**Kick-off memo: four-wheel-drive robotic lawn mower**

Owners of rough, hilly lawns still mow by hand, because light robots slip, get stuck or tear the turf when they turn. We want a battery-powered robotic mower with four driven wheels that works there alone, without a buried boundary wire. Plan for 10,000 a year. We run our own lines and tooling, so pieces may be designed for this product; drives and electronics may be bought in.

**Work**
- Mow 1,500 m² on a charge, at 0.5 m/s or more, with the cutting height set by the machine from 30 to 90 mm.
- Climb and hold on 35 degree slopes, and cross 50 mm roots and edges with the cutters raised.
- Turn on the spot without scrubbing the turf.
- Run 3 hours on a charge from 25.2 V, at a mean draw of 140 W. An option must extend that to 6 hours.

**Size and mass**
- At most 1,050 mm long, 700 mm wide and 460 mm high, to pass our customers' gates and fit their shelters.
- At most 30 kg in its 3 hour form.

**Surroundings**
- It lives outdoors and gets hosed down: IP56 for the electronics.
- It drives nose first into our existing charging station, whose two contacts stand 86 mm apart and 180 mm above its floor and deliver 6 A.

**Safety**
- EN 50636-2-107 applies. The cutters must stand still within 2 s of an emergency stop or of being lifted.
- Fingers and feet must be kept from the cutters at the mower's sides.
- It must notice a collision and stop.

**Loads**
- 140 N at each hand when it is carried, 300 N on its front, and 150 N on the emergency stop.

The designer's answer:

**What a 35 degree lawn asks of the wheels**

I size for the full 30 kg, which weighs 294 N. On 35 degrees the slope pulls with 294 × 0.574 = 169 N, and soft ground adds about 24 N, so the wheels must push 193 N.

Two rear hub motors rated at 9 N m on 117 mm radius give 2 × 77 = 154 N, which isn't enough for a long climb. Two front motors of 6 N m on 95 mm add 2 × 63 N, for 280 N in all. Grip points the same way. With half the weight on driven wheels, the tyres would need a friction coefficient of 1.4; with all four driven, 0.7 holds the mower and 0.8 moves it. For the same reason all four motors have spring-applied brakes.

At 60 rpm in front and 49 rpm behind, both axles run at 0.6 m/s.

**Turning without tearing the turf**

Skid steering needs no steering parts. But four fixed wheels 630 mm apart resist a turn with roughly 294 N × 0.8 × 0.315 m = 74 N m, while the motors are rated for only 140 N × 0.42 m = 59 N m. Every turn would overload them as well as scrub. So I steer the front wheels singly, 90 degrees each way. A turn about the middle of the rear axle needs 71 degrees. Ordinary drive shafts don't bend that far, so the motors sit in the hubs.

A kingpin beside the tyre would stand at least 65 mm from the tyre's middle. There, a peak thrust of 105 N would twist the steering with 6.8 N m. I put the kingpin above the middle of the tyre and reach the hub with a cast aluminium arm over the tread and down its inner side. What remains is the tyre turning on its own patch. With half the mower on one wheel that is at most 147 N × 0.8 × 0.036 m = 4.2 N m. A worm gearmotor gives 4.8 N m at 90 degrees a second through two equal sintered gears.

Two 20 × 37 × 9 angular contact bearings stand back to back, so their load lines meet the axis 26 mm apart. A side force of 118 N at the ground loads the lower one with 118 × 246 / 26 = 1.1 kN.

**Four wheels on the ground, and knowing when they aren't**

On a rigid frame, one wheel hangs over every hollow. The front wheels therefore share a die-cast beam that rocks 5 degrees each way on a 12 mm pin, which takes up 432 × sin 5° = 38 mm between them. The pin crosses the beam in a closed cast sleeve, so water passing its bushes can't reach the steering motors.

Lifting could be sensed by a floating top shell, but the shell carries the cameras, and their aim would float too. Instead, the beam's yoke slides on two shoulder screws. When the front wheels leave the ground it drops 6 mm, and its magnets leave two Hall switches. A lifted tail doesn't move the yoke; the inertial unit reports that tilt. But up to 35 degrees it looks like a slope, so each rear wheel, now bolted fast, needs a mount that lets it drop and a lift switch of its own. That mount is still to be worked out.

**A 420 mm cut between the axles**

In 3 hours, 420 mm at 0.6 m/s passes over 2,700 m². That leaves over 40% for turns and overlap.

Two rotors with 215 mm tip circles overlap by 10 mm across the path, so side by side they would collide. Spaced apart, they would leave an uncut strip. I stagger them by 84 mm along the path, which puts the shafts 221.5 mm apart and leaves 6.5 mm between the tips. Each has a 250 W motor at 5,000 rpm and six pivoting razors that yield to stones.

The deck hangs on four parallel steel links, 170 mm long. The actuator acts 102 mm from their front pivots, so its 50 mm stroke lowers the deck by 75 mm. The links rest on the actuator's rod without being fixed to it, and the deck can rise 21 mm over a bump at its lowest setting. A deck of less than 4 kg needs at most 40 × 170 / 102 = 67 N there; the actuator has 250 N.

A 16 mm tie clamps each pair of links together and keeps the deck level. With 40 N under one edge, each tie carries about 10 N m.

The guard reaches 15 mm below the razors. A comb under only the outer half of each rotor would leave the inner razors within a hand's reach, so it runs under both rotors from end to end, with gaps of about 11 mm at most. New razors then need the guard off. Threads cut in the plastic deck would wear out, so the guard's six M4 screws turn in steel inserts.

**A plastic box between two castings**

A single casting from nose to tail would be stiff but heavy. I use a 3 mm box of glass-filled polypropylene for the electronics, with an aluminium front frame and rear axle bolted beneath it. The axle runs from hub to hub, so the wheels' moments stay out of the plastic floor. Steel sleeves carry the bolts' preload through it.

The battery lies low in the tail, beside an empty bay for the second pack. One pack holds 25.2 V × 17.5 Ah = 441 Wh.

**Meeting a wall**

At 0.6 m/s, 30 kg carries 5.4 J. The bumper slides 24 mm against two springs, which rise from 22 to 128 N each and absorb 2 × 75 N × 0.024 m = 3.6 J. Tyres and structure take the rest. Two Hall switches trip after 3 mm.

A face 444 mm wide would miss whatever meets the outer 58 mm on each side, so it spans the mower's full 560 mm. Hit at one end, it swings about the far guide, 392 mm away. The nearer switch then trips after 6 mm at that end, at an estimated 37 × 224 / 392 = 21 N.

**How the pieces are made**

At 10,000 a year, tools pay for themselves on nearly every shape. Shell, covers, box, deck and rims are injection moulded, with draft and mostly 2 to 4 mm walls. Beam, yoke, arms, frame, axle and camera neck are die cast in A380, and bearing seats are machined afterwards. Links are stamped; kingpins, ties and cutter hubs are turned.

Hub motors, gearmotors, actuator, bearings, battery, cameras, satellite receiver, display and switches are bought.

**Leads that steer, float and come apart**

Each front wheel's lead runs up through its hollow kingpin, and 450 mm of free cable takes up the steering. Seventeen sealed sockets in the lid and floor let the wheels, deck and top unplug. The emergency stop cuts the wheel supply and drops the brakes without the computer. It also lays the cutters' supply on resistors.

**Building and servicing it**

Actuator, battery sockets and rear axle go on the box first. The front end, built complete with beam, wheels and bumper, is bolted on next, then links and deck. Boards go in and the lid closes on its foam cord. Side panels and the wired top follow, then rear wheels, battery and hatch. For service, slack leads let the top lie beside the chassis.

**Check against the brief**

- **Size:** met, at about 918 × 560 × 410 mm of the 1,050 × 700 × 460 mm allowed, and about 632 mm wide with the front wheels turned. The cut ends 70 mm inside each flank, so a strip stays along walls.
- **Mass:** missed on paper, and to be weighed. The budget is 26.5 kg, but by rough densities the pieces add up to about 30.4 kg. Each hand would then carry 149 N, above the 140 N asked. To bring that down to 140 N, shell, tyres and castings must lose 1.9 kg and whatever the rear lift mounts add. Where it comes off is still to be worked out. Until then the grips must hold 160 N a hand, for 32.6 kg with the second pack.
- **Speed and area:** speed met at 0.6 m/s, with 0.5 m/s asked; area to be tested, with 2,700 m² swept before losses.
- **Cutting height:** met, 25 to 100 mm for the 30 to 90 mm asked.
- **Slope:** thrust met, 280 N against 193 N, or about 210 N with the second pack; grip and holding to be tested.
- **50 mm obstacles:** clearance met, with the side guards lowest at about 62 mm. Climbing is to be tested, since the beam takes up only 38 mm.
- **Turning:** steering range met, 90 degrees where 71 are needed; turf wear to be tested.
- **Running time:** to be tested. At 140 W a new pack gives 441 / 140 = 3.15 h, which leaves only 5% for cold and ageing. A pack that has lost more misses the 3 hours, so it needs cells of higher capacity, still to be chosen. Two packs give 6.3 h.
- **No boundary wire:** satellite receiver, stereo camera, two side cameras and inertial unit; to be tested.
- **Charging station:** contact positions met, 86 mm apart at 180 mm, behind a 10 A fuse; docking to be tested, also for the station's room around the 560 mm bumper face.
- **IP56:** to be tested.
- **Cutter stop:** estimated at 1.4 s, to be tested. Missed when only the tail is lifted.
- **Fingers and feet, and EN 50636-2-107:** to be tested, with the comb under the whole of both rotors. Clippings may clog it, which is to be tested as well.
- **Collision:** missed at the tail and the turned front wheels; sensing by the bumper to be tested, above all at the ends of its 560 mm face. Turned front wheels stand out another 36 mm on each side. No switch senses hits on them, or on the tail in reverse; a way to do so, by motor current or added switches, must be worked out and then tested. The springs absorb two thirds of the energy when the face is hit squarely, but only about 1 J, under a fifth, when it is hit at an end, because the guides then jam in their slots after about 16 mm. The carrier needs longer slots, and the face's ends, which stand out past it, must be sized for the energy left over.
- **Loads on grips, front and stop button:** to be tested, the grips with 160 N a hand.
- **Deck ties:** they hold by friction, and may slip above an estimated 70 N under one edge. That too is to be tested. A root under a deck with no float left can press harder, so the ties' ends must be keyed to the links.
- **Production:** not costed.

**What the model still lacks**

The model that follows doesn't yet have the rear lift switches, the lighter pieces, the collision sensing at tail and turned wheels, the bumper's longer slots and resized ends, the keyed ties or the battery cells of higher capacity. All of these hold up its release.

design.py (build123d, millimetres) builds the pieces and their assembly, and ends with product, the parts list, where each made piece names the folder of its shop programs. Its other words: bodies: what moves as one, the first standing still; joins: how the copies of a body hold; joints: a tree, each at 0 in the pose drawn; stops: copies that meet at the end of a range; loops: pins that close a linkage; couples: gears, screws, belts and cables; followers: pushed along until they touch; rolls: how it runs on the floor; springs: their two ends; cables: drawn only; order: each copy with the way it comes from, and how far; show: about six seconds of the product at work; along: threaded on before the wire is fixed; yearly: how many are made in a year; spec: the ratings, loads, sizes and flows of such a product; drives: what moves each axis. Part 1 of 4:

FILE: design.py
"""Four-wheel-drive robot mower. x across, y to the rear, z up; origin on the floor under the middle of the front axle."""
import math
from functools import cache

from build123d import *


def both(points):
    """Each point and its mirror image across the middle."""
    return [(s * p[0], *p[1:]) for p in points for s in (1, -1)]


def symmetric(half):
    """A closed outline from its left half."""
    return [*half, *((-x, y) for x, y in reversed(half) if x)]


def ring_of(radius, count, start=0):
    return [(radius * math.cos(a), radius * math.sin(a)) for a in (math.radians(start + 360 * k / count) for k in range(count))]


# ---- Axes ----
WHEELBASE = 630
KING_X = 216  # kingpins, over the middle of the front tyres
WHEEL_FACE = 252  # outer face of all four tyres
ROCK_Z, ROCK = 234, 5  # pivot of the front beam and its swing each way
STEER = 90
WALL, THIN, DRAFT = 3, 2.5, 1
DRAIN = 4  # rain holes in the wells and the head
SHELL_WALL = 3.6  # the melt runs from the ridge to the tail

# ---- Thread-forming screws in plastics: size, pilot, boss, clearance hole ----
BIG, BIG_PILOT, BIG_BOSS, BIG_HOLE = 4.2, 3.3, 8.4, 4.6
SMALL, SMALL_PILOT, SMALL_BOSS, SMALL_HOLE = 2.9, 2.3, 6.2, 3.2

# ---- Shell: corners of its facets on the left side ----
NOSE_TIP, FENDER_TIP, ARCH, SHOULDER = (104, -135, 246), (222, -76, 260), (253, -6, 274), (201, -8, 330)
APEX, HIP, HAUNCH, WAIST, TAIL = (170, 184, 370), (266, 184, 228), (244, 449, 229), (158, 492, 240), (117, 730, 274)
SHOULDER_BLADE = (174, 300, 349)
SHELL_R, BAND_DRAFT = 6, 1.5
SHELL_RIM = [(-150, 234), (-82, 252), (-81, 231), (0, 243), (184, 190), (449, 199), (492, 211), (745, 256)]  # y, z of the lower edge
HOOD_SLOPE = math.degrees(math.atan2(APEX[2] - NOSE_TIP[2], APEX[1] - NOSE_TIP[1]))
SHELL_POSTS = [(135, 90, 306), (126, 505, 292)]  # x, y and height of the seats on the chassis lid

# ---- Light strips ----
FRONT_LIGHT_X, FRONT_LIGHT_SCREWS = 201, [(70, -114), (165, -86)]
LIGHT_END, LIGHT_END_DEPTH = [(212, 240), (219, 236), (219, 252), (212, 251)], 1.6  # x, z of the recess in the shell at each end of the front strip
TAIL_LIGHT_X, TAIL_LIGHT_Z, TAIL_LIGHT_SCREWS = 100, (254, 265), [(70, 712)]

# ---- Rear panel with display, knob and stop button ----
PANEL_PLAN, PANEL_RIDGE = [(116, 222), (92, 700)], (70, 510, 330)
PANEL_SCREWS, PANEL_SCREW_DROP, PANEL_WALL = [(130, 250), (119, 450), (107, 620)], 15, 2.8
CONSOLE_PLAN, CONSOLE_Z = [(55, 262), (52, 338), (40, 400)], 326
SCREEN_Y, SCREEN, SCREEN_MODULE = 302, (96, 55), (105, 67, 6)  # 4.3 inch TFT
SCREEN_SCREWS = [(40, SCREEN_Y - 39), (40, SCREEN_Y + 39)]
SCREEN_SEAT = CONSOLE_Z - THIN - 1  # its 1.5 mm gasket is squeezed by a third
KNOB_Y, KEY_X, KEY_BARREL = 372, 30, 16  # the key switch stands beside the knob
FLAP_HINGE, FLAP_OPEN, FLAP_LUGS = (246, 364), 100, (10, 18, 25.3)  # the flap's lugs end where the panel's begin
STOP_Y, STOP_SIZE, STOP_TOP, STOP_FLOOR, STOP_TRAVEL = 465, (78, 48), 346, 318, 3
STOP_GUIDES, STOP_PLAY = both([(30.5, STOP_Y)]), 0.2  # the switch stands in the middle, between them
STOP_SHOULDER, STOP_SLEEVE = 6, 22  # the guides' diameter and bearing length: the button tilts by half a degree at most

# ---- Head and side cameras ----
HOOD = Plane(origin=(0, 45, NOSE_TIP[2] + (45 - NOSE_TIP[1]) * math.tan(math.radians(HOOD_SLOPE))), x_dir=(1, 0, 0), z_dir=(0, -math.sin(math.radians(HOOD_SLOPE)), math.cos(math.radians(HOOD_SLOPE))))
HEAD_PITCH = 11
HEAD = Plane(origin=(0, -20, 321), x_dir=(1, 0, 0), z_dir=(0, -math.sin(math.radians(HEAD_PITCH)), math.cos(math.radians(HEAD_PITCH))))
PLATE_PLAN, PLATE_SCREWS = [(75, -83), (81, 28), (67, 88)], [(62, -73), (58, 78)]
HEAD_RIM, HEAD_FRONT, LENS_X, LENS_Z = 42, 6, 32, 23
HEAD_SEAM = [(-30, HEAD_RIM), (80, HEAD_RIM), (96, HEAD_RIM + 5), (160, HEAD_RIM + 5)]  # between housing and visor
CLASP = [(36, HEAD_RIM), (45, 29), (74, 29), (78, HEAD_RIM)]
NECK_SCREWS, VISOR_SCREWS, NECK_CABLE = [(20, 38), (20, 72)], [(52, 40), (46, 72)], (0, 56)
POD_BOX, POD_FLOOR, POD_LENS, POD_SCREWS = (188, 212, 115, 167), 309, (141, 324), [(199, 123), (199, 159)]
POD_ROOF = [(188, 115, 342), (212, 115, 333), (212, 167, 343)]

# ---- Nose and bumper ----
NOSE_Y, NOSE_BACK, NOSE_Z = -130, -64, 147
NOSE_LEDGE = [(-133, 219), (-80, 241)]  # y, z of the slope that the light strip stands on
POCKET_X, POCKET_Z, POCKET_SIZE, POCKET_Y = 43, 180, (57, 36), -108
BEZEL, BEZEL_DEPTH = (79, 156, 202), 1.5  # the sunk field round both pockets: half width, lower and upper edge
WING_RELIEF = [(126, NOSE_BACK), (160, -76), (250, -76)]  # room for a steered arm when the beam rocks
CONTACT_BAR, CHEEKS = (10, 30, 1.5, 8), (11.5, 8, 30, 1, 2)  # diameter, length, chamfer, hole; half width, height, length, sheet, bend
NOSE_SCREW, CARRIER_SCREWS, FRAME_FRONT_SEAT = (45, 208), [(45, 112), (45, 133)], -104
BUMPER_Y, BUMPER_RIM, BUMPER_Z, BUMPER_NOTCH = -166, -136, (79, 144), (150, -149)
BUMPER_TRAVEL = 24  # the face slides into the carrier
CARRIER_Y, CARRIER_BACK, CARRIER_X, CARRIER_LIP = -124, -107, 147, -144
BUMPER_GUIDE, GUIDE_BOSS_Y, SPRING_SEAT_Y = (112, 112), BUMPER_Y + 14, CARRIER_BACK - WALL
BUMPER_SENSOR, BUMPER_MAGNET, MAGNET_Y = (72, 112), (87, 112), CARRIER_Y + 2  # the magnet leaves the sensor after 3 mm
HALL_BODY, HALL_EAR = (12, 16, 12), 13  # a potted Hall switch, and the distance of its screw

# ---- Side panels and guards ----
SIDE_SEAT, SIDE_FLANGE = 111, 4  # the flange carries the mower when it is lifted by its grips
SIDE_PLAN = [(SIDE_SEAT, 108), (261, 193), (240, 452), (SIDE_SEAT, 505)]
SIDE_SCREWS = [(92, 150), (170, 216), (320, 216), (460, 216), (520, 170)]  # y, z
GRIP_MOUTH, GRIP_THROAT, GRIP_DEPTH = (212, 434, 114, 187), (234, 414, 128, 171), (9, 30)
GUARD_PLAN, GUARD_Z = [(250, 139), (280, 167), (262, 466), (232, 486)], (64, 106)
GUARD_SCREWS = [(255, 215, 91), (247, 320, 91), (239, 425, 91)]

# ---- Wheels ----
WHEELS = {  # radius, width, cap radius, lugs a row, motor drum radius, rim screws' radius, motor seat behind the face
    "front": dict(r=95, w=72, cap=74, lugs=16, drum=52, screws=64, seat=101),
    "rear": dict(r=117, w=85, cap=94, lugs=18, drum=70, screws=84, seat=111)}
FRONT_R, REAR_R = WHEELS["front"]["r"], WHEELS["rear"]["r"]
LUG_H, LUG_W, TREAD, RIM_WEB, RIM_DISH = 4.5, 9, 7.5, -9.5, -18
TYRE_STRETCH = 2.2  # the bore is moulded so much under the rim's radius
HUB_SCREWS, HUB_PILOT, CAP_SCREWS = ring_of(17, 4, 45), 16, ring_of(12, 3)

BEAM_Z, BEAM_RIM, BEAM_R, COVER_TOP, COVER_EAR = 217, 250, 28.5, 258, 4
BEAM_TAPE = 1.35  # the foam is squeezed by a third
GEAR_MODULE, GEAR_TEETH, GEAR_Z, GEAR_W = 1.5, 30, 244.5, 7
PINION_X = KING_X - GEAR_MODULE * GEAR_TEETH
KING_BEARING, KING_BEARING_Z, KING_SEAL_D = (20, 37, 9), (222, 235), 25  # 7904, back to back: their lines of load meet the axis 26 apart
KING_SEAT, KING_JOURNAL = KING_BEARING[1] - 0.02, KING_BEARING[0] + 0.01  # N7 and k5
KING_FOOT, KING_FOOT_Z, KING_SCREWS, KING_BORE, KING_TOP, KING_FLATS = 44, 203, ring_of(15.5, 4, 45), 13, 263.5, 18
KING_NECK, KING_NECK_Z, NECK_SEAL = 17, 254.5, (25, 4)  # the neck runs out through a seal in the cover, so that nothing grips the cable
STEER_SCREWS = [(x, y) for x in (PINION_X + 10, PINION_X - 32) for y in (14, -14)]
COVER_SCREWS, COVER_HOLE = [(x, y) for x in (50, 120, 190) for y in (32.5, -32.5)], 4.8  # ISO 273 coarse
SENSOR_SCREWS, COVER_PLUG_X = [(PINION_X, 13), (PINION_X, -13)], 55
ARM_Z, ARM_R, ARM_LEG, ARM_BEND, ARM_DRAFT = (198, 212), 28, (-87, -65), (44, 26), 0.01
ARM_COVER_SCREWS = [(12, 128), (-12, 158)]
ARM_PLUG = (10, 118, 158)  # the in-line plug under the arm's cover: diameter, lower and upper end
ROCK_PIN, BUFFER_X, CHEEK_Y = 12, 70, (30.5, 36)
ROCK_SLEEVE, SLEEVE_POCKET = 20, (14, 40, 6)  # the pin crosses the sealed beam in a cast sleeve, whose foot is cored out from below

# ---- Pivot yoke: it drops on two guides when the front wheels leave the ground ----
DROP, YOKE_Z, YOKE_BASE, YOKE_BOSS = 6, 207, 5, (21, 16)
YOKE_GUIDES, YOKE_SHOULDER, YOKE_THREAD, YOKE_PILOT = [(0, 48), (0, -48)], (12, 50), (10, 16), 6  # ISO 7379 screws, and how deep their shoulders sit in the yoke
YOKE_MAGNET, LIFT_SENSOR_Z = (20, 48), YOKE_Z + YOKE_BASE + 1.5 + HALL_BODY[2] / 2
GUIDE_FOOT = YOKE_Z + YOKE_PILOT - YOKE_SHOULDER[1] + 1
GUIDE_PLAY = 0.2  # the bushes' bores are so much over size, so that the yoke falls by its own weight

# ---- Chassis ----
FRAME_PLAN, FRAME_Z = [(85, -95), (85, 35), (100, 70), (100, 142)], (105, 200)
FRAME_BOLTS, SEALING_WASHER, SEALING_LIP = [(72, 77), (72, 133)], 1.6, 2  # a bolt's head lands on the steel ring, and squeezes the lip inside it by a fifth
LIMITER, LIMITER_FLANGE, LIMITER_HOLE = (9, 6.4), (17, 1.5), 9.3  # steel sleeves carry the bolts' preload through the tub's floor
LIMITER_SEAL, LIMITER_GROOVE = (9, 1.5), (13.2, 1.15)  # the O-ring under a sleeve's flange is squeezed by 23%
TUB_X, TUB_Y, TUB_RIM, TUB_FLOOR, WELL_FLOOR, WELL_Y = 99, (62, 706), 248, 200, 147, 497
LID_SCREWS = [*((110, y) for y in (125, 235, 340, 440, 550, 660)), (55, 51), (55, 717)]
CORD, CORD_GROOVE = 4, 2.7  # the lid's foam cord is squeezed by a third
LID_TOP, LID_LOW, LID_STEP, LID_TOWER = 298, 259, 415, 336
PORT_DEPTH, PORT_TAIL = 14, (20, 16)  # sealed sockets in lid and floor; how far and how high the cable leaves an angled plug
PORT_RING, HYBRID_RING, PORT_BARREL = 12, 16, 2  # the thread of a plug's ring; a socket's barrel is so much thicker
HYBRID_PORTS = [f"{name} {k}" for name in ("wheel", "cutter", "rear") for k in (1, 2)]  # three phases and the Hall lines in one plug
POWER_PORTS = ["charge"]  # M12 T-coded to IEC 61076-2-111, for the dock's 6 A behind a 10 A fuse
LID_PORTS = {  # x, y and the way that the cable leaves
    **{name: (26 * k, 100, -90) for k, name in enumerate(("wheel 2", "steer 2", "bumper 2", "charge", "bumper 1", "steer 1", "wheel 1"), -3)},
    **{name: (78, 348 + 26 * k, 0) for k, name in enumerate(("camera 1", "display", "controls"))},
    **{name: (-78, 348 + 26 * k, 180) for k, name in enumerate(("camera 2", "head", "lights"))}}
FLOOR_PORTS = {f"{name} {k}": (s * x, y, z, way) for name, x, y, z, way in (("cutter", 55, 271, TUB_FLOOR, -90), ("rear", 80, 519, WELL_FLOOR, 90)) for k, s in ((1, 1), (2, -1))}
GROMMET_HOLE, ANTENNA_GROMMET = 12, (0, 525)
VENT, ANTENNA_Y, ANTENNA_Z, ANTENNA_EAR = (60, 520), 590, 268, 36
BATTERY, BATTERY_Z, BATTERY_X = (78, 175, 73), 158, 41
BATTERY_FRONT, SOCKET_Z, SOCKET_NOSE, SOCKET_SCREWS = 539, 178, (20, 8, 10), [(17, -11), (-17, -11)]
BLADE_X, BLADE_TAB = 5, (-10, 26)  # the socket's two power blades, and the tips of their solder tabs
HATCH_Y, HATCH_SCREWS, GASKET, GASKET_HOLE = BATTERY_FRONT + BATTERY[1], [(91, 162), (91, 222)], 1.9, 9  # the foam is squeezed by 37%
GASKET_SIZE, GASKET_Z, HATCH_DEPTH = (198, 84, 3), BATTERY_Z + 36, 16
AXLE_BOLTS = [(x, y) for x in (40, 71) for y in (25, -25)]
TAIL_GUARD_SCREWS = [(87.5, 682), (87.5, 696)]
MAIN_BOARD, MAIN_BOARD_Y, BOARD_Z = (180, 190), 388, 214
MAIN_BOARD_SCREWS = [(x, y) for x in (84, -84) for y in (89, 0, -89)] + [(-16, 89)]
DRIVER_BOARD, DRIVER_PLACES, DRIVER_SCREWS = (72, 56), both([(57, 99), (57, 160), (57, 221)]), [(28, 0), (-28, 0)]
MAIN_PLUGS = {  # where the sockets stand on the main board
    **{f"drive {k + 1}": (x, -80) for k, x in enumerate((-12, -60, 12, -36, 60, 36))},
    "battery 1": (45, 82), "battery 2": (-45, 82), "gauge 1": (80, 72), "gauge 2": (-80, 72), "charge": (0, 84), "key": (-80, 56), "stop": (-80, 38), "computer": (-80, 18),
    "steer 1": (-80, -70), "steer 2": (-80, -52), "lift": (-80, -34), "lights": (-80, -16),
    "bumper 1": (80, -18), "bumper 2": (80, 17), "knob": (80, 37), "receiver": (80, 54)}
DRIVER_PLUGS = {"supply": (-23, 20), "motor": (3.6, 20)}
COMPUTER_Y, COMPUTER_SCREWS, RECEIVER_Y, RECEIVER_SCREWS = 305, [(55, 35), (55, -35)], 160, [(30, 0)]

# ---- Cutting deck, drawn at its highest ----
CUT_WIDTH, CUT_HEIGHT, OVERLAP = 420, 100, 10  # the lift lowers the cut to 25
CUT_R = (CUT_WIDTH + OVERLAP) / 4
DECK_Y, STAGGER = 322, 42
ROTORS = [(CUT_WIDTH / 2 - CUT_R, DECK_Y - STAGGER), (CUT_R - CUT_WIDTH / 2, DECK_Y + STAGGER)]
PAN_R, PAN_Z = 119, (96, 126)
SKID_Z, COMB_TOP, COMB_PITCH, COMB_BARS = 85, 94.5, 14, 7  # the guard under the razors: its gaps of 11 keep a finger out; so many bars stand on each side of a rotor's middle bar
SKID_SCREWS = [(u, v) for u in (-105, 0, 105) for v in (PAN_R + 5.5, -PAN_R - 5.5)]  # along and across the line through both rotors
RAZOR, RAZOR_HOLE, RAZORS = (35, 18, 0.6), 8, 6
RAZOR_NUT = (6.4, 7, 9)  # the steel insert for a razor's or the deck guard's screw: diameter, length, flange
RAZOR_R = round(math.sqrt(CUT_R ** 2 - (RAZOR[1] / 2) ** 2) - RAZOR[0] + RAZOR_HOLE, 1)
DISC_R, DISC_SEAT, DISC_SCREWS, CUTTER_PILOT, CUTTER_SCREWS = 90, 111, ring_of(15, 3), 44, ring_of(29, 4, 45)
LINK_Y, LINK_Z, LINK_L, LINK_W, LINK_X, LINK_T, LINK_PIN, LINK_BUSH = 120, (140, 185), 170, 20, 35.3, 3, 8, 4.5
TIE_AT, TIE_HOLE = (80, 135), 18  # cross ties of the lower and the upper links, from their front eyes
TIE_D, TIE_SCREW, TIE_SCREW_L, TIE_CLEAR = 16, 8, 16, 8.4  # in torsion, the ties keep the deck level when a bump lifts one edge of it
RELIEF_X, TIE_GROOVE = 18, (TIE_D - 2, 2)
TOWER_X, TOWER_SCREWS = 34, [(15, LINK_Y + LINK_L - 20), (15, LINK_Y + LINK_L + 40)]
LIFT_Y, LIFT_STROKE, LIFT_SCREWS = 222, 50, [(0, 22), (0, -22)]
LIFT_SEAL, LIFT_SEAL_GROOVE = (24, 3), (31.8, 2.3)  # the O-ring under the actuator is squeezed by 23%
CROSSHEAD_D, ROD_END, FLOAT = 18, 10, 16
LINK_SLOT = (LIFT_Y - LINK_Y - 0.5, math.ceil(math.hypot(LIFT_Y - LINK_Y, LIFT_STROKE)))


# ======== Modelling helpers ========
def outline(points, r=0):
    """Sketch of a polygon with round corners."""
    turn = sum(a[0] * b[1] - a[1] * b[0] for a, b in zip(points, [*points[1:], points[0]]))
    with BuildSketch() as sketch:
        Polygon(*(points if turn > 0 else points[::-1]), align=None)
        if r:
            fillet(sketch.vertices(), r)
    return sketch.sketch.face()


def rect(x0, x1, y0, y1, r=0):
    return outline([(x0, y0), (x1, y0), (x1, y1), (x0, y1)], r)


def disc(d, at=(0, 0)):
    return Face(Wire.make_circle(d / 2, Plane(origin=(*at, 0))))


def prism(sketch, z0, z1, draft=0, on=Plane.XY):
    """The sketch at height z0 of a plane, extruded to z1; it narrows on the way by the draft (widens, if that is negative)."""
    high = abs(z1 - z0)
    if draft < 0:
        return prism(Face(sketch.outer_wire().offset_2d(high * math.tan(math.radians(-draft)), Kind.INTERSECTION)), z1, z0, -draft, on)
    if sketch.normal_at().Z < 0:
        sketch = sketch.mirror(Plane.XY)
    solid = Solid.extrude_taper(sketch, (0, 0, high), draft) if draft else Solid.extrude(sketch, (0, 0, high))
    return on.location * Pos(0, 0, z0) * (solid if (z1 - z0) * solid.center().Z > 0 else solid.mirror(Plane.XY))


def pin(d, at, z0, z1, draft=0, on=Plane.XY):
    """A cylinder, or a cone that has the diameter d at z0 and narrows toward z1."""
    high = abs(z1 - z0)
    seat = Plane(origin=(*at, z0), x_dir=(1, 0, 0), z_dir=(0, 0, z1 - z0))
    tip = d / 2 - high * math.tan(math.radians(draft))
    return on.location * (Solid.make_cone(d / 2, tip, high, seat) if draft else Solid.make_cylinder(d / 2, high, seat))


def pins(d, places, z0, z1, draft=0, on=Plane.XY):
    return [pin(d, at, z0, z1, draft, on) for at in places]


def slab(x0, x1, y0, y1, z0, z1):
    return Solid.make_box(x1 - x0, y1 - y0, z1 - z0, Plane(origin=(x0, y0, z0)))


def turned(profile):
    """A profile of (radius, z) points, revolved about z."""
    return Solid.revolve(Face(Wire.make_polygon([(r, 0, z) for r, z in profile])), 360, Axis.Z)


ALONG_X = Plane.YZ  # sketch in y, z; heights are x
ALONG_Y = Plane(origin=(0, 0, 0), x_dir=(1, 0, 0), z_dir=(0, -1, 0))  # sketch in x, z; heights are -y


def cut(solids):
    add(solids, mode=Mode.SUBTRACT)


def common(a, b):
    return Compound(a.intersect(b).solids())


def facet(a, b, c, inside):
    """The plane through three corners, as a point and the normal that looks away from inside."""
    a, b, c = Vector(a), Vector(b), Vector(c)
    normal = (b - a).cross(c - a).normalized()
    return a, normal if normal.dot(a - Vector(inside)) > 0 else -normal


def side(a, b, draft):
    """A drafted wall through two corners that run anticlockwise, seen from above."""
    run = Vector(b[0] - a[0], b[1] - a[1], 0).normalized()
    return Vector(a), Vector(run.Y, -run.X, math.tan(math.radians(draft))).normalized()


def bound(point, normal):
    return Vector(point), Vector(normal).normalized()


def flipped(planes):
    return [(Vector(-p.X, p.Y, p.Z), Vector(-n.X, n.Y, n.Z)) for p, n in planes]


def faceted(planes, inset=0):
    """The convex body behind all the planes, each moved in by inset."""
    body = slab(-900, 900, -900, 1200, -600, 900)
    for point, normal in planes:
        body = body.split(Plane(origin=point - normal * inset, z_dir=normal), Keep.BOTTOM)
    return body.solid()


def swollen(body, r):
    """The body grown by r, with round edges."""
    return body.solid().offset_3d([], r, kind=Kind.ARC).solid()


def rounded(planes, r, inset=0):
    """The convex body with edges of radius r; with inset, the room inside a wall of that thickness."""
    return swollen(faceted(planes, r), r - inset) if inset < r else faceted(planes, inset)


def level(z, way=1):
    return bound((0, 0, z), (0, 0, way))


def height(plane, x, y):
    point, n = plane
    return point.Z - (n.X * (x - point.X) + n.Y * (y - point.Y)) / n.Z


def bosses(places, root, tip, big=True, on=Plane.XY, floor=None):
    """Screw bosses from root to tip, with their pilot holes cored to floor."""
    d, pilot = (BIG_BOSS, BIG_PILOT) if big else (SMALL_BOSS, SMALL_PILOT)
    add(pins(d + 2 * abs(tip - root) * math.tan(math.radians(DRAFT)), places, root, tip, DRAFT, on))
    cut(pins(pilot, places, root + math.copysign(1, tip - root) if floor is None else floor, tip, 0, on))


def posts(places, root, tip, on=Plane.XY, mouth=None):
    """Hollow posts with a screw's seat in the tip."""
    way = math.copysign(1, tip - root)
    mouth = root - way * WALL if mouth is None else mouth
    grow = lambda z: 2 * abs(tip - z) * math.tan(math.radians(DRAFT))
    add(pins(14 + grow(root), places, root, tip, DRAFT, on))
    cut(pins(9.5 + grow(mouth), places, mouth, tip - way * WALL, DRAFT, on))
    cut(pins(BIG_HOLE, places, tip - way * WALL, tip, 0, on))


def rib(a, b, root, tip, t=2, on=Plane.XY):
    """A rib from a to b, t thick at its root."""
    run = (Vector(*b) - Vector(*a)).normalized()
    x, y = -run.Y * t / 2, run.X * t / 2
    return prism(outline([(a[0] - x, a[1] - y), (b[0] - x, b[1] - y), (b[0] + x, b[1] + y), (a[0] + x, a[1] + y)]), root, tip, 0.6, on)


def eye(d, at, base, spread=2):
    """Sketch of a lug: round about at, and widening to the height base."""
    way, lean = math.copysign(1, base - at[1]), math.radians(spread)
    dx, dy = d / 2 * math.cos(lean), -way * d / 2 * math.sin(lean)
    foot = dx + abs(base - at[1] - dy) * math.tan(lean)
    with BuildSketch() as sketch:
        with BuildLine():
            ThreePointArc((at[0] - dx, at[1] + dy), (at[0], at[1] - way * d / 2), (at[0] + dx, at[1] + dy))
            Polyline((at[0] + dx, at[1] + dy), (at[0] + foot, base), (at[0] - foot, base), (at[0] - dx, at[1] + dy))
        make_face()
    return sketch.sketch.face()


def mirrored(part):
    with BuildPart() as other:
        add(mirror(part, Plane.YZ, mode=Mode.PRIVATE))
    return other.part


# ======== Shell, lights and rear panel ========
INSIDE = (60, 200, 200)
HOOD_FACET = facet(NOSE_TIP, APEX, (0, *APEX[1:]), INSIDE)
BACK_FACET = facet(TAIL, APEX, (0, *APEX[1:]), INSIDE)
FRONT_BAND = side((0, *NOSE_TIP[1:]), NOSE_TIP, BAND_DRAFT)
CHEEK_BAND = side(NOSE_TIP, FENDER_TIP, BAND_DRAFT)
TAIL_BAND = side(TAIL, (0, *TAIL[1:]), BAND_DRAFT)
BROW = facet((0, *SHELL_RIM[0]), (1, *SHELL_RIM[0]), (0, *SHELL_RIM[1]), INSIDE)
LEDGE = facet((0, *NOSE_LEDGE[0]), (1, *NOSE_LEDGE[0]), (0, *NOSE_LEDGE[1]), INSIDE)
PANEL_TOP = facet((0, PANEL_PLAN[0][1], height(BACK_FACET, 0, PANEL_PLAN[0][1]) - 1), PANEL_RIDGE, (0, *PANEL_RIDGE[1:]), INSIDE)


def under(plane, by=0):
    return plane[0] - plane[1] * by, plane[1]


def over(plane, by=0):
    return plane[0] + plane[1] * by, -plane[1]


@cache
def shell_body(inset=0):
    """A spine from nose to tail, and a wing on each side."""
    flank, shoulder = facet(ARCH, HIP, APEX, INSIDE), facet(ARCH, SHOULDER, APEX, INSIDE)
    fender = [facet(NOSE_TIP, FENDER_TIP, SHOULDER, INSIDE), facet(FENDER_TIP, ARCH, SHOULDER, INSIDE)]
    corners = (FENDER_TIP, ARCH, HIP, HAUNCH, WAIST)
    bands = [side(a, b, BAND_DRAFT) for a, b in zip(corners, corners[1:])]
    shared = [BACK_FACET, FRONT_BAND, level(150, -1)]
    spine_side = [flank, shoulder, *fender, CHEEK_BAND, bands[0], facet((APEX[0] + 3, *APEX[1:]), TAIL, WAIST, INSIDE), side(WAIST, TAIL, BAND_DRAFT)]
    spine = faceted([*shared, HOOD_FACET, TAIL_BAND, *spine_side, *flipped(spine_side)], SHELL_R)
    wing = faceted([*shared, facet(NOSE_TIP, SHOULDER, APEX, INSIDE), flank, shoulder, *fender, CHEEK_BAND, *bands,
                    facet(SHOULDER_BLADE, HAUNCH, WAIST, INSIDE), bound((20, 0, 0), (-1, 0, 0))], SHELL_R)
    return swollen(spine.fuse(wing, wing.mirror(Plane.YZ)).clean(), SHELL_R - inset)


def panel_seat(y):
    return round(height(BACK_FACET, 0, y) - PANEL_SCREW_DROP)


def on_hood(places):
    return [tuple(HOOD.from_local_coords((x, y, -WALL / 2)))[:2] for x, y in places]


@cache
def make_shell(sides=True):
    x0, _, y0, y1 = POD_BOX
    niche = lambda s, g: rect(*sorted((s * (x0 - 0.5 - g), s * 240)), y0 - 0.5 - g, y1 + 0.5 + g, 3 + g)
    seats = [*((x, y, z, True) for x, y, z in both(SHELL_POSTS)), *((x, y, panel_seat(y), False) for x, y in both(PANEL_SCREWS)),
             *((x, y, TAIL_LIGHT_Z[1], False) for x, y in both(TAIL_LIGHT_SCREWS)), *((x, y, 235, False) for x, y in both(FRONT_LIGHT_SCREWS))]
    with BuildPart() as shell:
        add(shell_body())
        cut(shell_body(SHELL_WALL))
        stock = [pin(BIG_BOSS if big else SMALL_BOSS, (x, y), z, z + 45, -DRAFT) for x, y, z, big in seats]
        stock += [prism(niche(s, WALL), POD_FLOOR - WALL, 380, -DRAFT) for s in (1, -1)]
        add(common(Compound(stock), shell_body(WALL / 2)))
        cut(common(Compound([pin(BIG_PILOT if big else SMALL_PILOT, (x, y), z, z + (26 if y > 0 else 40)) for x, y, z, big in seats]), shell_body(SHELL_WALL - 0.4)))
        cut(prism(outline([*SHELL_RIM, (SHELL_RIM[-1][0], 100), (SHELL_RIM[0][0], 100)]), -300, 300, 0, ALONG_X))
        cut(prism(rect(-TAIL_LIGHT_X - 1, TAIL_LIGHT_X + 1, 720, 750), 245, TAIL_LIGHT_Z[1], 2))
        cut([prism(niche(s, 0), POD_FLOOR, 380, -DRAFT) for s in (1, -1)])
        cut(common(prism(outline(symmetric(PANEL_PLAN), 8), 268, 380, -0.6), faceted([over(BACK_FACET, -SHELL_WALL - 1)])))
        cut(pins(BIG_HOLE, both(POD_SCREWS), POD_FLOOR - WALL, POD_FLOOR) + pins(7, both([(x0 + 7, POD_LENS[0])]), POD_FLOOR - WALL, POD_FLOOR))
        cut(pins(6, on_hood(both(PLATE_SCREWS)), 270, 370) + [prism(rect(-28, 28, 14, 61, 6), 290, 340, -DRAFT)])
        if sides:
            recess = common(prism(outline(LIGHT_END), 84, 72, 2, ALONG_Y), faceted([over(CHEEK_BAND, -LIGHT_END_DEPTH)]))
            cut([recess, recess.mirror(Plane.YZ)])
    return shell.part


def chevron(inset, draft=BAND_DRAFT):
    cheek = side(NOSE_TIP, FENDER_TIP, draft)
    return faceted([side((0, *NOSE_TIP[1:]), NOSE_TIP, draft), cheek, *flipped([cheek]), bound((0, inset - 60, 0), (0, 1, 0))], inset)


def light_seat(y):
    return round(height(BROW, 0, y) - 3.65, 1)


@cache
def make_front_light():
    ends = [bound((s * FRONT_LIGHT_X, 0, 240), (s, 0, 0.03)) for s in (1, -1)]
    with BuildPart() as light:
        add(common(chevron(0.5), faceted([BROW, over(LEDGE, 0.3), *ends])))
        cut(common(chevron(0.5 + THIN), faceted([under(BROW, THIN)])))
        cut(chevron(11, -DRAFT))
        for x, y in both(FRONT_LIGHT_SCREWS):
            add(common(common(prism(eye(11, (x, y), y - 24), 230, 260, 0.6), faceted([BROW, over(BROW, -THIN)])), chevron(1.5)))
            add(common(pin(7.5, (x, y), light_seat(y), 260, -1), faceted([under(BROW, 1)])))
            cut(pin(SMALL_HOLE, (x, y), 230, 260))
    return light.part


@cache
def make_tail_light():
    z0, z1 = TAIL_LIGHT_Z
    with BuildPart() as light:
        add(prism(rect(-TAIL_LIGHT_X, TAIL_LIGHT_X, 706, TAIL[1]), z0, z1, DRAFT))
        cut(prism(rect(-120, 120, 690, TAIL[1] - THIN), z0, z1 - THIN, DRAFT))
        cut(pins(SMALL_HOLE, both(TAIL_LIGHT_SCREWS), z0, z1))
    return light.part


@cache
def make_rear_panel(sides=True):
    (xa, ya), (xb, yb) = PANEL_PLAN
    a, b = (xa - 2, ya, height(BACK_FACET, 0, ya) - 1), (xb - 2, yb, height(BACK_FACET, 0, yb) - 1)
    half = [facet(a, b, PANEL_RIDGE, INSIDE)]
    roof = [PANEL_TOP, facet(b, PANEL_RIDGE, (0, *PANEL_RIDGE[1:]), INSIDE), *half, *flipped(half), level(200, -1)]
    rim = lambda g, draft=0.6: prism(outline(symmetric([(xa + g, ya - g), (xb + g, yb + g)]), 8 + g), 262, 380, draft)
    skin = lambda d: faceted([over(BACK_FACET, -d)])
    well = lambda g: rect(-STOP_SIZE[0] / 2 - g, STOP_SIZE[0] / 2 + g, STOP_Y - STOP_SIZE[1] / 2 - g, STOP_Y + STOP_SIZE[1] / 2 + g, 6 + g)
    console = lambda g: Face(outline(symmetric(CONSOLE_PLAN), 6).outer_wire().offset_2d(g)) if g else outline(symmetric(CONSOLE_PLAN), 6)
    flange = SHELL_WALL + THIN + 0.1
    with BuildPart() as panel:
        add(common(common(faceted(roof), rim(-0.3)), skin(flange)))
        add(common(rim(6, -0.6), faceted([under(BACK_FACET, SHELL_WALL + 0.1), over(BACK_FACET, -flange)])))
        cut(common(faceted(roof, PANEL_WALL), rim(-0.3 - THIN)))
        for x, y in both(PANEL_SCREWS):  # ears under the shell's bosses
            s, z = math.copysign(1, x), panel_seat(y)
            add(common(prism(rect(*sorted((x - s * 13.5, x + s * 6)), y - 7, y + 7), z - THIN, z + 20, -DRAFT), faceted([under(BACK_FACET, SHELL_WALL + 0.1)])))
            cut(prism(rect(*sorted((x - s * 11, x + s * 12)), y - 4.5, y + 4.5), z, z + 20, -DRAFT))
            cut(pin(SMALL_HOLE, (x, y), z - THIN, z))
        add(common(Compound([prism(console(THIN), CONSOLE_Z - THIN, 370, -DRAFT), prism(well(0.4 + THIN), STOP_FLOOR - THIN, 370, -0.6)]), faceted([under(PANEL_TOP, 1)])))
        cut([prism(console(0), CONSOLE_Z, 370, -DRAFT), prism(well(0.4), STOP_FLOOR, 370, -0.6)])
        bosses(both(SCREEN_SCREWS), CONSOLE_Z - THIN + 0.5, SCREEN_SEAT - SCREEN_MODULE[2] + 1, False, floor=CONSOLE_Z - 1.2)
        cut(prism(rect(-SCREEN[0] / 2, SCREEN[0] / 2, SCREEN_Y - SCREEN[1] / 2, SCREEN_Y + SCREEN[1] / 2, 2), CONSOLE_Z - THIN, CONSOLE_Z, -10))
        cut([pin(7.2, (0, KNOB_Y), CONSOLE_Z - THIN, CONSOLE_Z), pin(KEY_BARREL + 0.2, (KEY_X, KNOB_Y), CONSOLE_Z - THIN, CONSOLE_Z), pin(DRAIN, (0, KNOB_Y + 21), CONSOLE_Z - THIN, CONSOLE_Z)])
        add(pins(STOP_SHOULDER + 4.6, STOP_GUIDES, STOP_FLOOR - THIN, STOP_FLOOR - STOP_SLEEVE, 0.6))
        cut(pins(STOP_SHOULDER + 0.2, STOP_GUIDES, STOP_FLOOR - STOP_SLEEVE, STOP_FLOOR))
        cut([pin(SWITCH_BARREL + 0.2, (0, STOP_Y), STOP_FLOOR - THIN, STOP_FLOOR), pin(DRAIN, (0, STOP_Y + 18), STOP_FLOOR - THIN, STOP_FLOOR)])
        add([prism(eye(7, FLAP_HINGE, FLAP_HINGE[1] - 5.6, 8), s * (FLAP_LUGS[1] + 0.3), s * FLAP_LUGS[2], 0, ALONG_X) for s in (1, -1)])
        if sides:
            cut(pin(3, FLAP_HINGE, -30, 30, 0, ALONG_X))
    return panel.part


@cache
def make_display_flap(sides=True):
    y0, y1, top = FLAP_HINGE[0] + 7, 416, FLAP_HINGE[1] + 3.5
    half = [facet((62, y0, 359), (47, y1, 342), (56, y0, top), (0, 300, 340))]
    planes = [facet((0, y0, top), (1, y0, top), (0, y1, 360), INSIDE), bound((0, y0, 359), (0, -1, 0.1)), bound((0, y1, 342), (0, 1, 0.3)), *half, *flipped(half), level(320, -1)]
    with BuildPart() as flap:
        add(rounded(planes, 3))
        for s in (1, -1):
            y, z = FLAP_HINGE  # the lug's heel stops the open flap
            add(prism(outline([(y + 2, z + 2.8), (y - 3.4, z + 3.8), (y - 3.2, z - 2), (y - 1.5, z - 3.5), (y0 + 3, z - 6.5), (y0 + 3, z + 2)]), s * FLAP_LUGS[0], s * FLAP_LUGS[1], 0, ALONG_X))
            cut(prism(rect(*sorted((s * (FLAP_LUGS[0] + 2.7), s * (FLAP_LUGS[1] - 2.7))), y - 5, y0 + 4), z - 8, z + 1, 0.6))  # cored from below
        cut(rounded(planes, 3, 2))
        cut(faceted([under(PANEL_TOP)]))
        cut(prism(rect(-30, 30, y1 - 9, y1 + 12), 335, 351, 10))  # finger gap
        if sides:
            cut(pin(3.2, FLAP_HINGE, -30, 30, 0, ALONG_X))
    return flap.part


@cache
def make_stop_button():
    """Its skirt lands on the well's floor before the switch reaches its end."""
    w, l, z0 = STOP_SIZE[0] / 2, STOP_SIZE[1] / 2, STOP_FLOOR + STOP_TRAVEL
    guides = [(x, 0) for x, _ in STOP_GUIDES]
    pad = STOP_FLOOR + SWITCH_HEAD_H + SWITCH_RAISE + STOP_PLAY
    with BuildPart() as button:
        add(prism(rect(-w, w, -l, l, 6), z0, STOP_TOP, DRAFT))
        chamfer(button.edges().group_by(Axis.Z)[-1], 3)
        cut(prism(rect(-w + THIN, w - THIN, -l + THIN, l - THIN, 3.5), z0, STOP_TOP - THIN, 1.5))
        add(pin(11, (0, 0), STOP_TOP - THIN, pad, DRAFT))
        cut(pin(7.4, (0, 0), pad, STOP_TOP - THIN, DRAFT))
        add(pins(7.2, guides, STOP_TOP - THIN, z0, DRAFT))
        cut(pins(2.45, guides, z0, STOP_TOP - THIN, 0.55))
    return button.part


# ======== Head and side cameras ========
def in_hood(plane):
    """A plane of the head, in the coordinates of the base plate."""
    point = HOOD.to_local_coords(HEAD.from_local_coords(plane[0]))
    return point, HOOD.to_local_coords(HEAD.from_local_coords(plane[0] + plane[1])) - point


@cache
def make_neck():
    top = in_hood(level(0))
    walls = [bound((0, -50, WALL), (0, -1, 0.12)), bound((37, 0, WALL), (1, 0, 0.15)), bound((-37, 0, WALL), (-1, 0, 0.15)), bound((0, 22, WALL), (0, 1, 0.1)), top, level(-20, -1)]
    spot = lambda p: tuple(HOOD.to_local_coords(HEAD.from_local_coords((*p, -WALL / 2))))[:2]
    with BuildPart() as neck:
        add(prism(outline(symmetric(PLATE_PLAN), 9), 0, WALL, 8))
        add(common(rounded(walls, 4), faceted([level(1, -1)])))
        cut(rounded(walls, 4, WALL))
        cut(pins(BIG_HOLE + 0.6, [spot(p) for p in both(NECK_SCREWS)], 0, 40) + pins(14, [spot(NECK_CABLE)], 0, 40))
        for x, y in both(PLATE_SCREWS):
            cut(Pos(x, y) * turned([(0, 0), (2.25, 0), (2.25, WALL - 2.23), (4.48, WALL), (0, WALL)]))
    return neck.part


def head_walls():
    mid = (0, 60, 25)
    half = [bound((71, 0, HEAD_RIM), (1, 0, -0.06)), facet((70, 96, HEAD_RIM), (58, 135, HEAD_RIM), (67.5, 95, 0), mid), facet((30, 0, 0), (30, 9, 0), (68, 0, 5), mid)]
    return [*half, *flipped(half), level(0, -1), bound((0, HEAD_FRONT, HEAD_RIM), (0, -1, -0.03)), bound((0, 135, HEAD_RIM), (0, 1, -0.04)), facet((0, 94, 0), (1, 94, 0), (0, 134, 16), mid), level(80)]


HEAD_FACE = Plane(origin=(0, HEAD_FRONT, HEAD_RIM), x_dir=(1, 0, 0), z_dir=(0, -1, -0.03))
CAMERA_SCREWS, CAMERA_SEAT = [(48, 19)], 12


@cache
def make_head_housing(sides=True):
    with BuildPart() as housing:
        add(rounded(head_walls(), 4))
        cut(rounded(head_walls(), 4, THIN))
        cut(prism(outline([*HEAD_SEAM, (160, 90), (-30, 90)]), -90, 90, 0, ALONG_X))
        bosses(both(NECK_SCREWS), 2, 15, floor=0)
        bosses(both(CAMERA_SCREWS), 3.5, CAMERA_SEAT, False, floor=3.8)
        for x, y in both(VISOR_SCREWS):
            add(common(pin(15, (x, y), -1, HEAD_RIM - 2, DRAFT), rounded(head_walls(), 4, 1)))
            cut([pin(10.5, (x, y), -1, HEAD_RIM - 5, DRAFT), pin(SMALL_HOLE, (x, y), HEAD_RIM - 5, HEAD_RIM)])
        cut([pin(17, NECK_CABLE, 0, THIN), pin(DRAIN, (0, HEAD_FRONT + 6), 0, THIN)])
        if sides:
            cut(pins(15, both([(LENS_X, LENS_Z)]), 0, -12, 0, ALONG_Y))
            add(prism(outline(symmetric([(21, -38), (16, -34)])), -0.5, 2, 3, HEAD_FACE))  # the tab under the window
    return housing.part


@cache
def make_head_window():
    with BuildPart() as window:
        add(prism(outline(symmetric([(67, -2), (67.5, -18), (65, -34), (22.5, -38), (17, -33.5)]), 2.5), 0, 2, 3))
        cut(pins(17, both([(LENS_X, LENS_Z - HEAD_RIM)]), 2, 0, 25))
    return window.part


@cache
def make_visor():
    mid, floor = (40, 60, 30), level(10, -1)
    front = bound((0, 0, HEAD_RIM), (0, -1, 0.3))
    edge = [bound((73, 0, HEAD_RIM), (1, 0, 0.1)), facet((73, 96, HEAD_RIM), (65, 142, HEAD_RIM), (71.5, 96, 57), mid)]
    tail = bound((0, 141, HEAD_RIM), (0, 1, 0.25))
    middle = [floor, front, *edge, *flipped(edge), facet((0, 0, 46.5), (1, 0, 46.5), (0, 95, 56), mid), facet((0, 95, 56), (1, 95, 56), (0, 138, 50), mid), bound((0, 139, HEAD_RIM), (0, 1, 0.2))]
    fin = [floor, front, *edge, tail, facet((38, 8, 47), (73, 20, 45.5), (33, 94, 66), mid), facet((33, 94, 66), (72, 96, 59), (35, 140, 62), mid), facet((36, 0, 46), (25, 95, 55), (31, 94, 66), (60, 60, 40))]
    def body(inset):
        left = faceted(fin, inset)
        return faceted(middle, inset).fuse(left, left.mirror(Plane.YZ)).clean()
    with BuildPart() as visor:
        add(body(0))
        cut(body(2))
        add(common(Compound(pins(SMALL_BOSS, both(VISOR_SCREWS), HEAD_RIM - 2, 70, -DRAFT)), body(1)))
        cut(prism(outline([*HEAD_SEAM, (160, 0), (-30, 0)]), -90, 90, 0, ALONG_X) - pins(9, both(VISOR_SCREWS), HEAD_RIM - 2, HEAD_RIM))
        cut(common(Compound(pins(SMALL_PILOT, both(VISOR_SCREWS), HEAD_RIM - 2, 70)), body(1.7)))
        for s in (1, -1):  # the clasps on its sides
            section = outline([(s * 71.1, HEAD_RIM), (s * 71.25, CLASP[1][1]), (s * 73.15, CLASP[1][1]), (s * 73, HEAD_RIM)])
            add(common(prism(outline(CLASP), -80, 80, 0, ALONG_X), prism(section, -100, 0, 0, ALONG_Y)))
    return visor.part


POD_PLANE = facet(*POD_ROOF, (200, 140, 300))


@cache
def make_left_pod(sides=True):
    x0, x1, y0, y1 = POD_BOX
    with BuildPart() as pod:
        add(prism(rect(x0, x1, y0, y1, 3), POD_FLOOR, 360, -0.6))
        cut(prism(rect(x0 + 2, x1 - 2, y0 + 2, y1 - 2, 1), POD_FLOOR + 2, 360, -0.6))
        cut(faceted([over(POD_PLANE)]))
        cut(pins(BIG_HOLE, POD_SCREWS, POD_FLOOR, POD_FLOOR + 2) + pins(7, [(x0 + 7, POD_LENS[0])], POD_FLOOR, POD_FLOOR + 2))
        if sides:
            cut(pin(16.2, POD_LENS, x1 - 4, x1 + 2, 0, ALONG_X))
    return pod.part


@cache
def make_left_pod_visor():
    x0, x1, y0, y1 = POD_BOX
    with BuildPart() as visor:
        add(common(prism(outline([(x0 - 0.5, y0 - 0.4), (x1 - 1, y0 - 0.4), (x1 + 5, y0 + 5), (x1 + 3, y1 + 0.6), (x0 - 0.5, y1 + 0.6)], 3), 325, 365, DRAFT),
                   faceted([over(POD_PLANE), under(POD_PLANE, -3)])))
        add(common(Compound(pins(BIG_BOSS, POD_SCREWS, POD_FLOOR + 2, 360, -0.6)), faceted([under(POD_PLANE, -1)])))
        cut(common(Compound(pins(BIG_PILOT + 0.1, POD_SCREWS, POD_FLOOR + 2, 360, 0.55)), faceted([under(POD_PLANE)])))
    return visor.part


def make_right_pod(sides=True):
    return mirrored(make_left_pod(sides))


def make_right_pod_visor():
    return mirrored(make_left_pod_visor())


# ======== Nose and bumper ========
def nose_body(inset):
    mid, back = (0, -90, 190), bound((0, -30, 0), (0, 1, 0))
    half = [facet((85, NOSE_Y, 150), (121, -116, 150), (121, -116, 190), mid), bound((121, -116, 0), (1, -0.03, 0))]
    box = faceted([bound((0, NOSE_Y, 0), (0, -1, 0)), *half, *flipped(half), bound((0, NOSE_Y, NOSE_Z), (0, -0.017, -1)), under(LEDGE, 1.5), back], inset)
    gusset = faceted([facet((121, -116, 195), (121, -70, 166), (170, -92, 217), (0, -70, 230)), half[0], bound((110, 0, 0), (-1, 0, 0)), bound((0, -110, 214), (0, -0.03, 1)), level(160, -1), back], inset)
    half = [facet((103, -133, 214), (204, -81, 214), (204, -81, 240), mid), bound((204, -81, 0), (1, -0.03, 0)), facet((103, -133, 213), (204, -81, 229), (121, -112, 196), (0, -90, 230)),
            facet((121, -112, 196), (204, -81, 229), (121, -60, 194), (0, -90, 230))]
    wings = faceted([bound((0, -133, 0), (0, -1, 0)), *half, *flipped(half), facet((0, -133, 213), (1, -133, 213), (0, -108, 194), (0, -90, 230)), bound((0, -108, 194), (0, -0.03, -1)), LEDGE, back], inset)
    return box.fuse(wings, gusset, gusset.mirror(Plane.YZ)).clean()

@cache
def make_nose():
    w, h, depth = POCKET_SIZE[0] / 2, POCKET_SIZE[1] / 2, POCKET_Y - NOSE_Y
    def funnel(x, g):
        mouth, floor = ALONG_Y.offset(-NOSE_Y), ALONG_Y.offset(-POCKET_Y - g)
        corners = lambda plane, a, b: [plane.from_local_coords((x + i * a, POCKET_Z + j * b)) for i, j in ((1, 1), (-1, 1), (-1, -1), (1, -1))]
        front, rear = corners(mouth, w + 1.2 * g, h + g), corners(floor, 14 + 0.6 * g, h - 1.5 + g)
        centre = (x, NOSE_Y + depth / 2, POCKET_Z)
        return faceted([facet(*front[:3], centre), facet(*rear[:3], centre), *(facet(front[k - 1], front[k], rear[k], centre) for k in range(4))])
    bezel = lambda g: rect(-BEZEL[0] - g, BEZEL[0] + g, BEZEL[1] - g, BEZEL[2] + g, 2 + g)
    with BuildPart() as nose:
        add(nose_body(0))
        cut(nose_body(THIN))
        cut(prism(outline(symmetric([*WING_RELIEF, (WING_RELIEF[-1][0], 0)])), 100, 300))
        add(prism(bezel(1.5), -NOSE_Y - THIN, -NOSE_Y - THIN - BEZEL_DEPTH, 20, ALONG_Y))
        cut(common(chevron(13), faceted([over(LEDGE, -6), *(bound((s * 200, NOSE_BACK, 0), (s, -0.03, 0)) for s in (1, -1))])))
        cut(prism(rect(-92, 92, 130, 156), -FRAME_FRONT_SEAT, 50, -DRAFT, ALONG_Y))  # room for the frame
        add(prism(rect(-60, 60, CARRIER_SCREWS[1][1] - 8, NOSE_Z + 1.5, 2), -FRAME_FRONT_SEAT, -FRAME_FRONT_SEAT + THIN, 0, ALONG_Y))
        cut(pins(BIG_HOLE, both(CARRIER_SCREWS[1:]), 100, 110, 0, ALONG_Y))
        add([funnel(s * POCKET_X, THIN) for s in (1, -1)])
        cut([funnel(s * POCKET_X, 0) for s in (1, -1)])
        cut(prism(bezel(0), -NOSE_Y, -NOSE_Y - BEZEL_DEPTH, 20, ALONG_Y))
        cut(pins(6.2, both([(POCKET_X, POCKET_Z)]), 100, 112, 0, ALONG_Y))
        bosses(both([NOSE_SCREW]), -NOSE_Y - 1, 95, on=ALONG_Y, floor=-NOSE_Y - 5)
    return nose.part


@cache
def make_contact_bar():
    d, long, bevel, deep = CONTACT_BAR
    with BuildPart() as bar:
        Cylinder(d / 2, long)
        chamfer(bar.edges().filter_by(GeomType.CIRCLE), bevel)
        cut(pin(4, (0, 0), -d / 2, deep - d / 2, 0, ALONG_Y))
    return bar.part


def channel(half, high, t, r):
    """Sketch of a U of sheet t thick with inside bend radius r, its back on y = 0."""
    return outline([(-half, 0), (half, 0), (half, 2 * high), (-half, 2 * high)], r + t) - outline([(t - half, t), (half - t, t), (half - t, 3 * high), (t - half, 3 * high)], r) - rect(-2 * half, 2 * half, high, 4 * high)


@cache
def make_contact_cheeks():
    half, high, long, thick, radius = CHEEKS
    with BuildPart() as cheeks:
        add(prism(channel(half, high, thick, radius).face(), -long / 2, long / 2))
        cut(pin(4.5, (0, 0), -2, 1, 0, ALONG_Y))
    return cheeks.part


def bumper_planes():
    mid = (0, -140, 112)
    end = [facet((264, BUMPER_Y, 90), (264, BUMPER_Y, 130), (280, BUMPER_RIM, 110), mid)]  # as wide as the mower
    return [bound((0, BUMPER_Y, 0), (0, -1, 0)), facet((0, BUMPER_Y, 133), (1, BUMPER_Y, 133), (0, BUMPER_RIM, BUMPER_Z[1]), mid),
            facet((0, BUMPER_Y, 91), (1, BUMPER_Y, 91), (0, BUMPER_RIM, BUMPER_Z[0]), mid), *end, *flipped(end), bound((0, -110, 0), (0, 1, 0))]


@cache
def make_bumper_face():
    """Its two ribs and its guides' bosses land on the carrier together."""
    x, y = BUMPER_NOTCH
    inside, magnets = -BUMPER_Y - WALL, both([BUMPER_MAGNET])
    with BuildPart() as face:
        add(rounded(bumper_planes(), 4))
        cut(rounded(bumper_planes(), 4, WALL))
        cut(slab(-300, 300, BUMPER_RIM, 0, 0, 200))
        cut(prism(outline(symmetric([(x, y), (x + 14, y + 14)])), 60, 160))
        add([rib((5 - x, BUMPER_GUIDE[1] + s * 14), (x - 5, BUMPER_GUIDE[1] + s * 14), inside, BUMPER_TRAVEL - CARRIER_Y, 2, ALONG_Y) for s in (1, -1)])
        add(pins(10.6, both([BUMPER_GUIDE]), inside + 1, -GUIDE_BOSS_Y, DRAFT, ALONG_Y))
        cut(pins(4, both([BUMPER_GUIDE]), -BUMPER_Y - THIN, -GUIDE_BOSS_Y, 0, ALONG_Y))
        add(pins(10.4, magnets, inside + 1, -MAGNET_Y, 0.6, ALONG_Y))
        cut(pins(6.15, magnets, 3 - MAGNET_Y, -MAGNET_Y, 0, ALONG_Y) + pins(5.4, magnets, 3 - MAGNET_Y, inside, 0.55, ALONG_Y))
    return face.part


def carrier_beam(inset):
    (low, top), y = BUMPER_Z, CARRIER_Y
    half = [bound((CARRIER_X, y, 0), (1, -0.03, 0))]
    return faceted([bound((0, y, 0), (0, -1, 0)), bound((0, y, low), (0, -0.03, -1)), bound((0, y, top), (0, -0.03, 1)), *half, *flipped(half), bound((0, -80, 0), (0, 1, 0))], inset)


@cache
def make_bumper_carrier():
    """The face's ends pass it on both sides."""
    (low, top), guides, (x, z) = BUMPER_Z, both([BUMPER_GUIDE]), BUMPER_SENSOR
    front, back = -CARRIER_Y, -CARRIER_Y - WALL
    lip = prism(outline(symmetric([(CARRIER_X - 4, CARRIER_LIP), (CARRIER_X + 1, CARRIER_LIP + 5), (CARRIER_X + 2, CARRIER_Y + 2)])), 60, 160)
    with BuildPart() as carrier:
        add(carrier_beam(0))
        cut(carrier_beam(WALL))
        add([common(prism(rect(-CARRIER_X, CARRIER_X, at, at + WALL), front, -CARRIER_LIP, DRAFT, ALONG_Y), lip) for at in (low, top - WALL)])
        cut(prism(outline([(-121, 60), (CARRIER_BACK, 95), (CARRIER_BACK, 170), (-70, 170), (-70, 60)]), -300, 300, 0, ALONG_X))
        posts(both(CARRIER_SCREWS[:1]), front - 1, -FRAME_FRONT_SEAT, ALONG_Y)
        posts(both(CARRIER_SCREWS[1:]), front - 1, -FRAME_FRONT_SEAT + THIN, ALONG_Y)
        add(pins(28.4, guides, back, -CARRIER_BACK, DRAFT, ALONG_Y))  # cups for the springs
        cut(pins(22.8, guides, front, -SPRING_SEAT_Y, DRAFT, ALONG_Y))
        add(pins(15, guides, -SPRING_SEAT_Y, -GUIDE_BOSS_Y - BUMPER_TRAVEL, DRAFT, ALONG_Y))
        cut([prism(stadium(0.8, 4.15, 0, at), -CARRIER_BACK, front + 5, -0.6, ALONG_Y) for at in guides])  # slots: the face swings when a corner is hit
        cut([prism(rect(*sorted((s * (x - 8.5), s * (BUMPER_MAGNET[0] + 7.5))), z - 6.5, z + 6.5, 1), front, back, 0, ALONG_Y) for s in (1, -1)])
        bosses(both([(x - HALL_EAR, z)]), front, front + 7, False, ALONG_Y, back)
    return carrier.part


# ======== Side panels and guards ========
def side_body(inset):
    corners = [(*p, 0) for p in SIDE_PLAN]
    walls = [side(a, b, 0) for a, b in zip(corners, corners[1:])]
    return rounded([*walls, bound((260, 0, 193), (0.03, 0, 1)), level(20, -1), bound((90, 0, 0), (-1, 0, 0))], 7, inset)


def grip(grow):
    """The hand recess: a chamfered mouth and a drafted throat."""
    (xa, ya), (xb, yb) = SIDE_PLAN[1:3]
    face = Plane(origin=(xa, ya, 0), x_dir=(xb - xa, yb - ya, 0), z_dir=(yb - ya, xa - xb, 0))
    window = lambda box, g: rect(box[0] - ya - g, box[1] - ya + g, box[2] - g, box[3] + g, 9 + g)
    mouth = Solid.make_loft([(face.offset(-grow * 0.8) * window(GRIP_MOUTH, grow)).outer_wire(), (face.offset(-GRIP_DEPTH[0] - grow) * window(GRIP_THROAT, grow)).outer_wire()], True)
    return mouth.fuse(prism(window(GRIP_THROAT, grow), -GRIP_DEPTH[0] - grow, -GRIP_DEPTH[1] - grow, 7, face))


@cache
def make_left_side_panel():
    flange = outline([(82, 138), (112, 138), (112, 194), (503, 194), (503, 158), (530, 158), (530, 182), (480, 228), (150, 228), (82, 165)], 2)
    with BuildPart() as panel:
        add(side_body(0))
        add(prism(flange, SIDE_SEAT, SIDE_SEAT + SIDE_FLANGE, 0, ALONG_X))
        cut(side_body(WALL))
        cut(slab(0, SIDE_SEAT, 0, 600, 0, 300))
        cut(prism(outline([(100, 0), (100, 132), (235, 80), (280, 78), (280, 0)]), 0, -600, 0, ALONG_Y))
        add(grip(WALL))
        cut(grip(0))
        cut(pins(BIG_HOLE, SIDE_SCREWS, SIDE_SEAT, SIDE_SEAT + SIDE_FLANGE, 0, ALONG_X))
        for x, y, z in GUARD_SCREWS:  # seats square to the screws
            add(pin(15, (y, z), x + 2.2, x + 6.5, 2, ALONG_X))
            cut([pin(10, (y, z), x - 2, x + 3.5, 2, ALONG_X), pin(BIG_HOLE, (y, z), x, x + 7, 0, ALONG_X)])
    return panel.part


@cache
def make_left_guard():
    corners = [(*p, 0) for p in GUARD_PLAN]
    planes = [*(side(a, b, 0) for a, b in zip(corners, corners[1:])), bound((270, 0, GUARD_Z[1]), (0.05, 0, 1)), bound((270, 0, GUARD_Z[0]), (0.05, 0, -1)), bound((200, 0, 0), (-1, 0, 0))]
    with BuildPart() as guard:
        add(rounded(planes, 4))
        cut(rounded(planes, 4, THIN))
        cut(prism(outline([(244, 50), (246, 183), (262.5, 192), (241, 453), (228, 459), (227, 560), (150, 560), (150, 50)]), 0, 200))
        for x, y, z in GUARD_SCREWS:
            add(common(pin(BIG_BOSS, (y, z), x + 6.5, x + 30, -DRAFT, ALONG_X), rounded(planes, 4, 1)))
            cut(common(pin(BIG_PILOT, (y, z), x + 6.5, x + 30, 0, ALONG_X), rounded(planes, 4, THIN - 0.3)))
    return guard.part


def make_right_side_panel():
    return mirrored(make_left_side_panel())


def make_right_guard():
    return mirrored(make_left_guard())


@cache
def make_tail_guard(sides=True):
    z = WELL_FLOOR
    half = [bound((122, 0, 104), (1, 0, 0.03)), bound((116, 752, 104), (1, 1, 0.04)), bound((114, 0, z), (1, 0, 1.2))]
    planes = [level(z), level(80, -1), bound((0, 672, 104), (0, -1, 0.03)), bound((0, 752, 104), (0, 1, 0.03)), bound((0, 728, z), (0, 0.5, 1)), *half, *flipped(half)]
    with BuildPart() as guard:
        add(rounded(planes, 4))
        cut(rounded(planes, 4, WALL))
        cut(slab(-150, 150, 650, 780, 60, 104))
        cut(pins(BIG_HOLE, both(TAIL_GUARD_SCREWS), z - WALL, z))
        if sides:
            cut(prism(outline(symmetric([(80, 112), (72, 128)]), 3), -753, -750.2, 20, ALONG_Y))
    return guard.part


@cache
def make_hatch():
    y = HATCH_Y + GASKET
    frame = lambda g: rect(-109 + g, 109 - g, WELL_FLOOR + 1 + g, 236 - g, 8 - g)
    line = [(-80, 174), (-50, 174), (-32, 196), (32, 196), (50, 174), (80, 174)]
    handle = lambda g: outline(symmetric([(16 + g, 206 - g), (28 + 2 * g, 220 + g)]), 2 + g)
    with BuildPart() as hatch:
        add(prism(frame(0), -y, -y - HATCH_DEPTH, DRAFT, ALONG_Y))
        cut(prism(frame(2.2), -y - HATCH_DEPTH, -y - WALL, DRAFT, ALONG_Y))
        add([rib((-84, z), (84, z), -y - WALL, -y - HATCH_DEPTH, THIN, ALONG_Y) for z in (BATTERY_Z - 2, BATTERY_Z + BATTERY[2] - 3.5)])  # they keep the seal's long sides shut
        add(prism(outline([*line, *((x, z + 3) for x, z in line[::-1])]), -y - WALL, -y - 5.8, 0, ALONG_Y))
        add([rib((-50, 164), (50, 164), -y - WALL, -y - 5.8, 3, ALONG_Y), prism(handle(THIN), -y - WALL, -y - HATCH_DEPTH + 2, DRAFT, ALONG_Y)])
        cut(prism(handle(0), -y - HATCH_DEPTH + 2, -y - WALL, DRAFT, ALONG_Y))
        cut(pins(BIG_HOLE, both(HATCH_SCREWS), -y, -y - WALL, 0, ALONG_Y))
    return hatch.part


# ======== Wheels: z runs outward from the tyre's face ========
def rim_radius(wheel):
    return wheel["r"] - LUG_H - TREAD


def rim_keys(wheel, root=2):
    return [Rot(0, 0, 30 * k + 15) * prism(rect(rim_radius(wheel) - root, rim_radius(wheel) + 2.5, -1.5, 1.5), -wheel["w"], RIM_WEB - 4, 0.55) for k in range(12)]
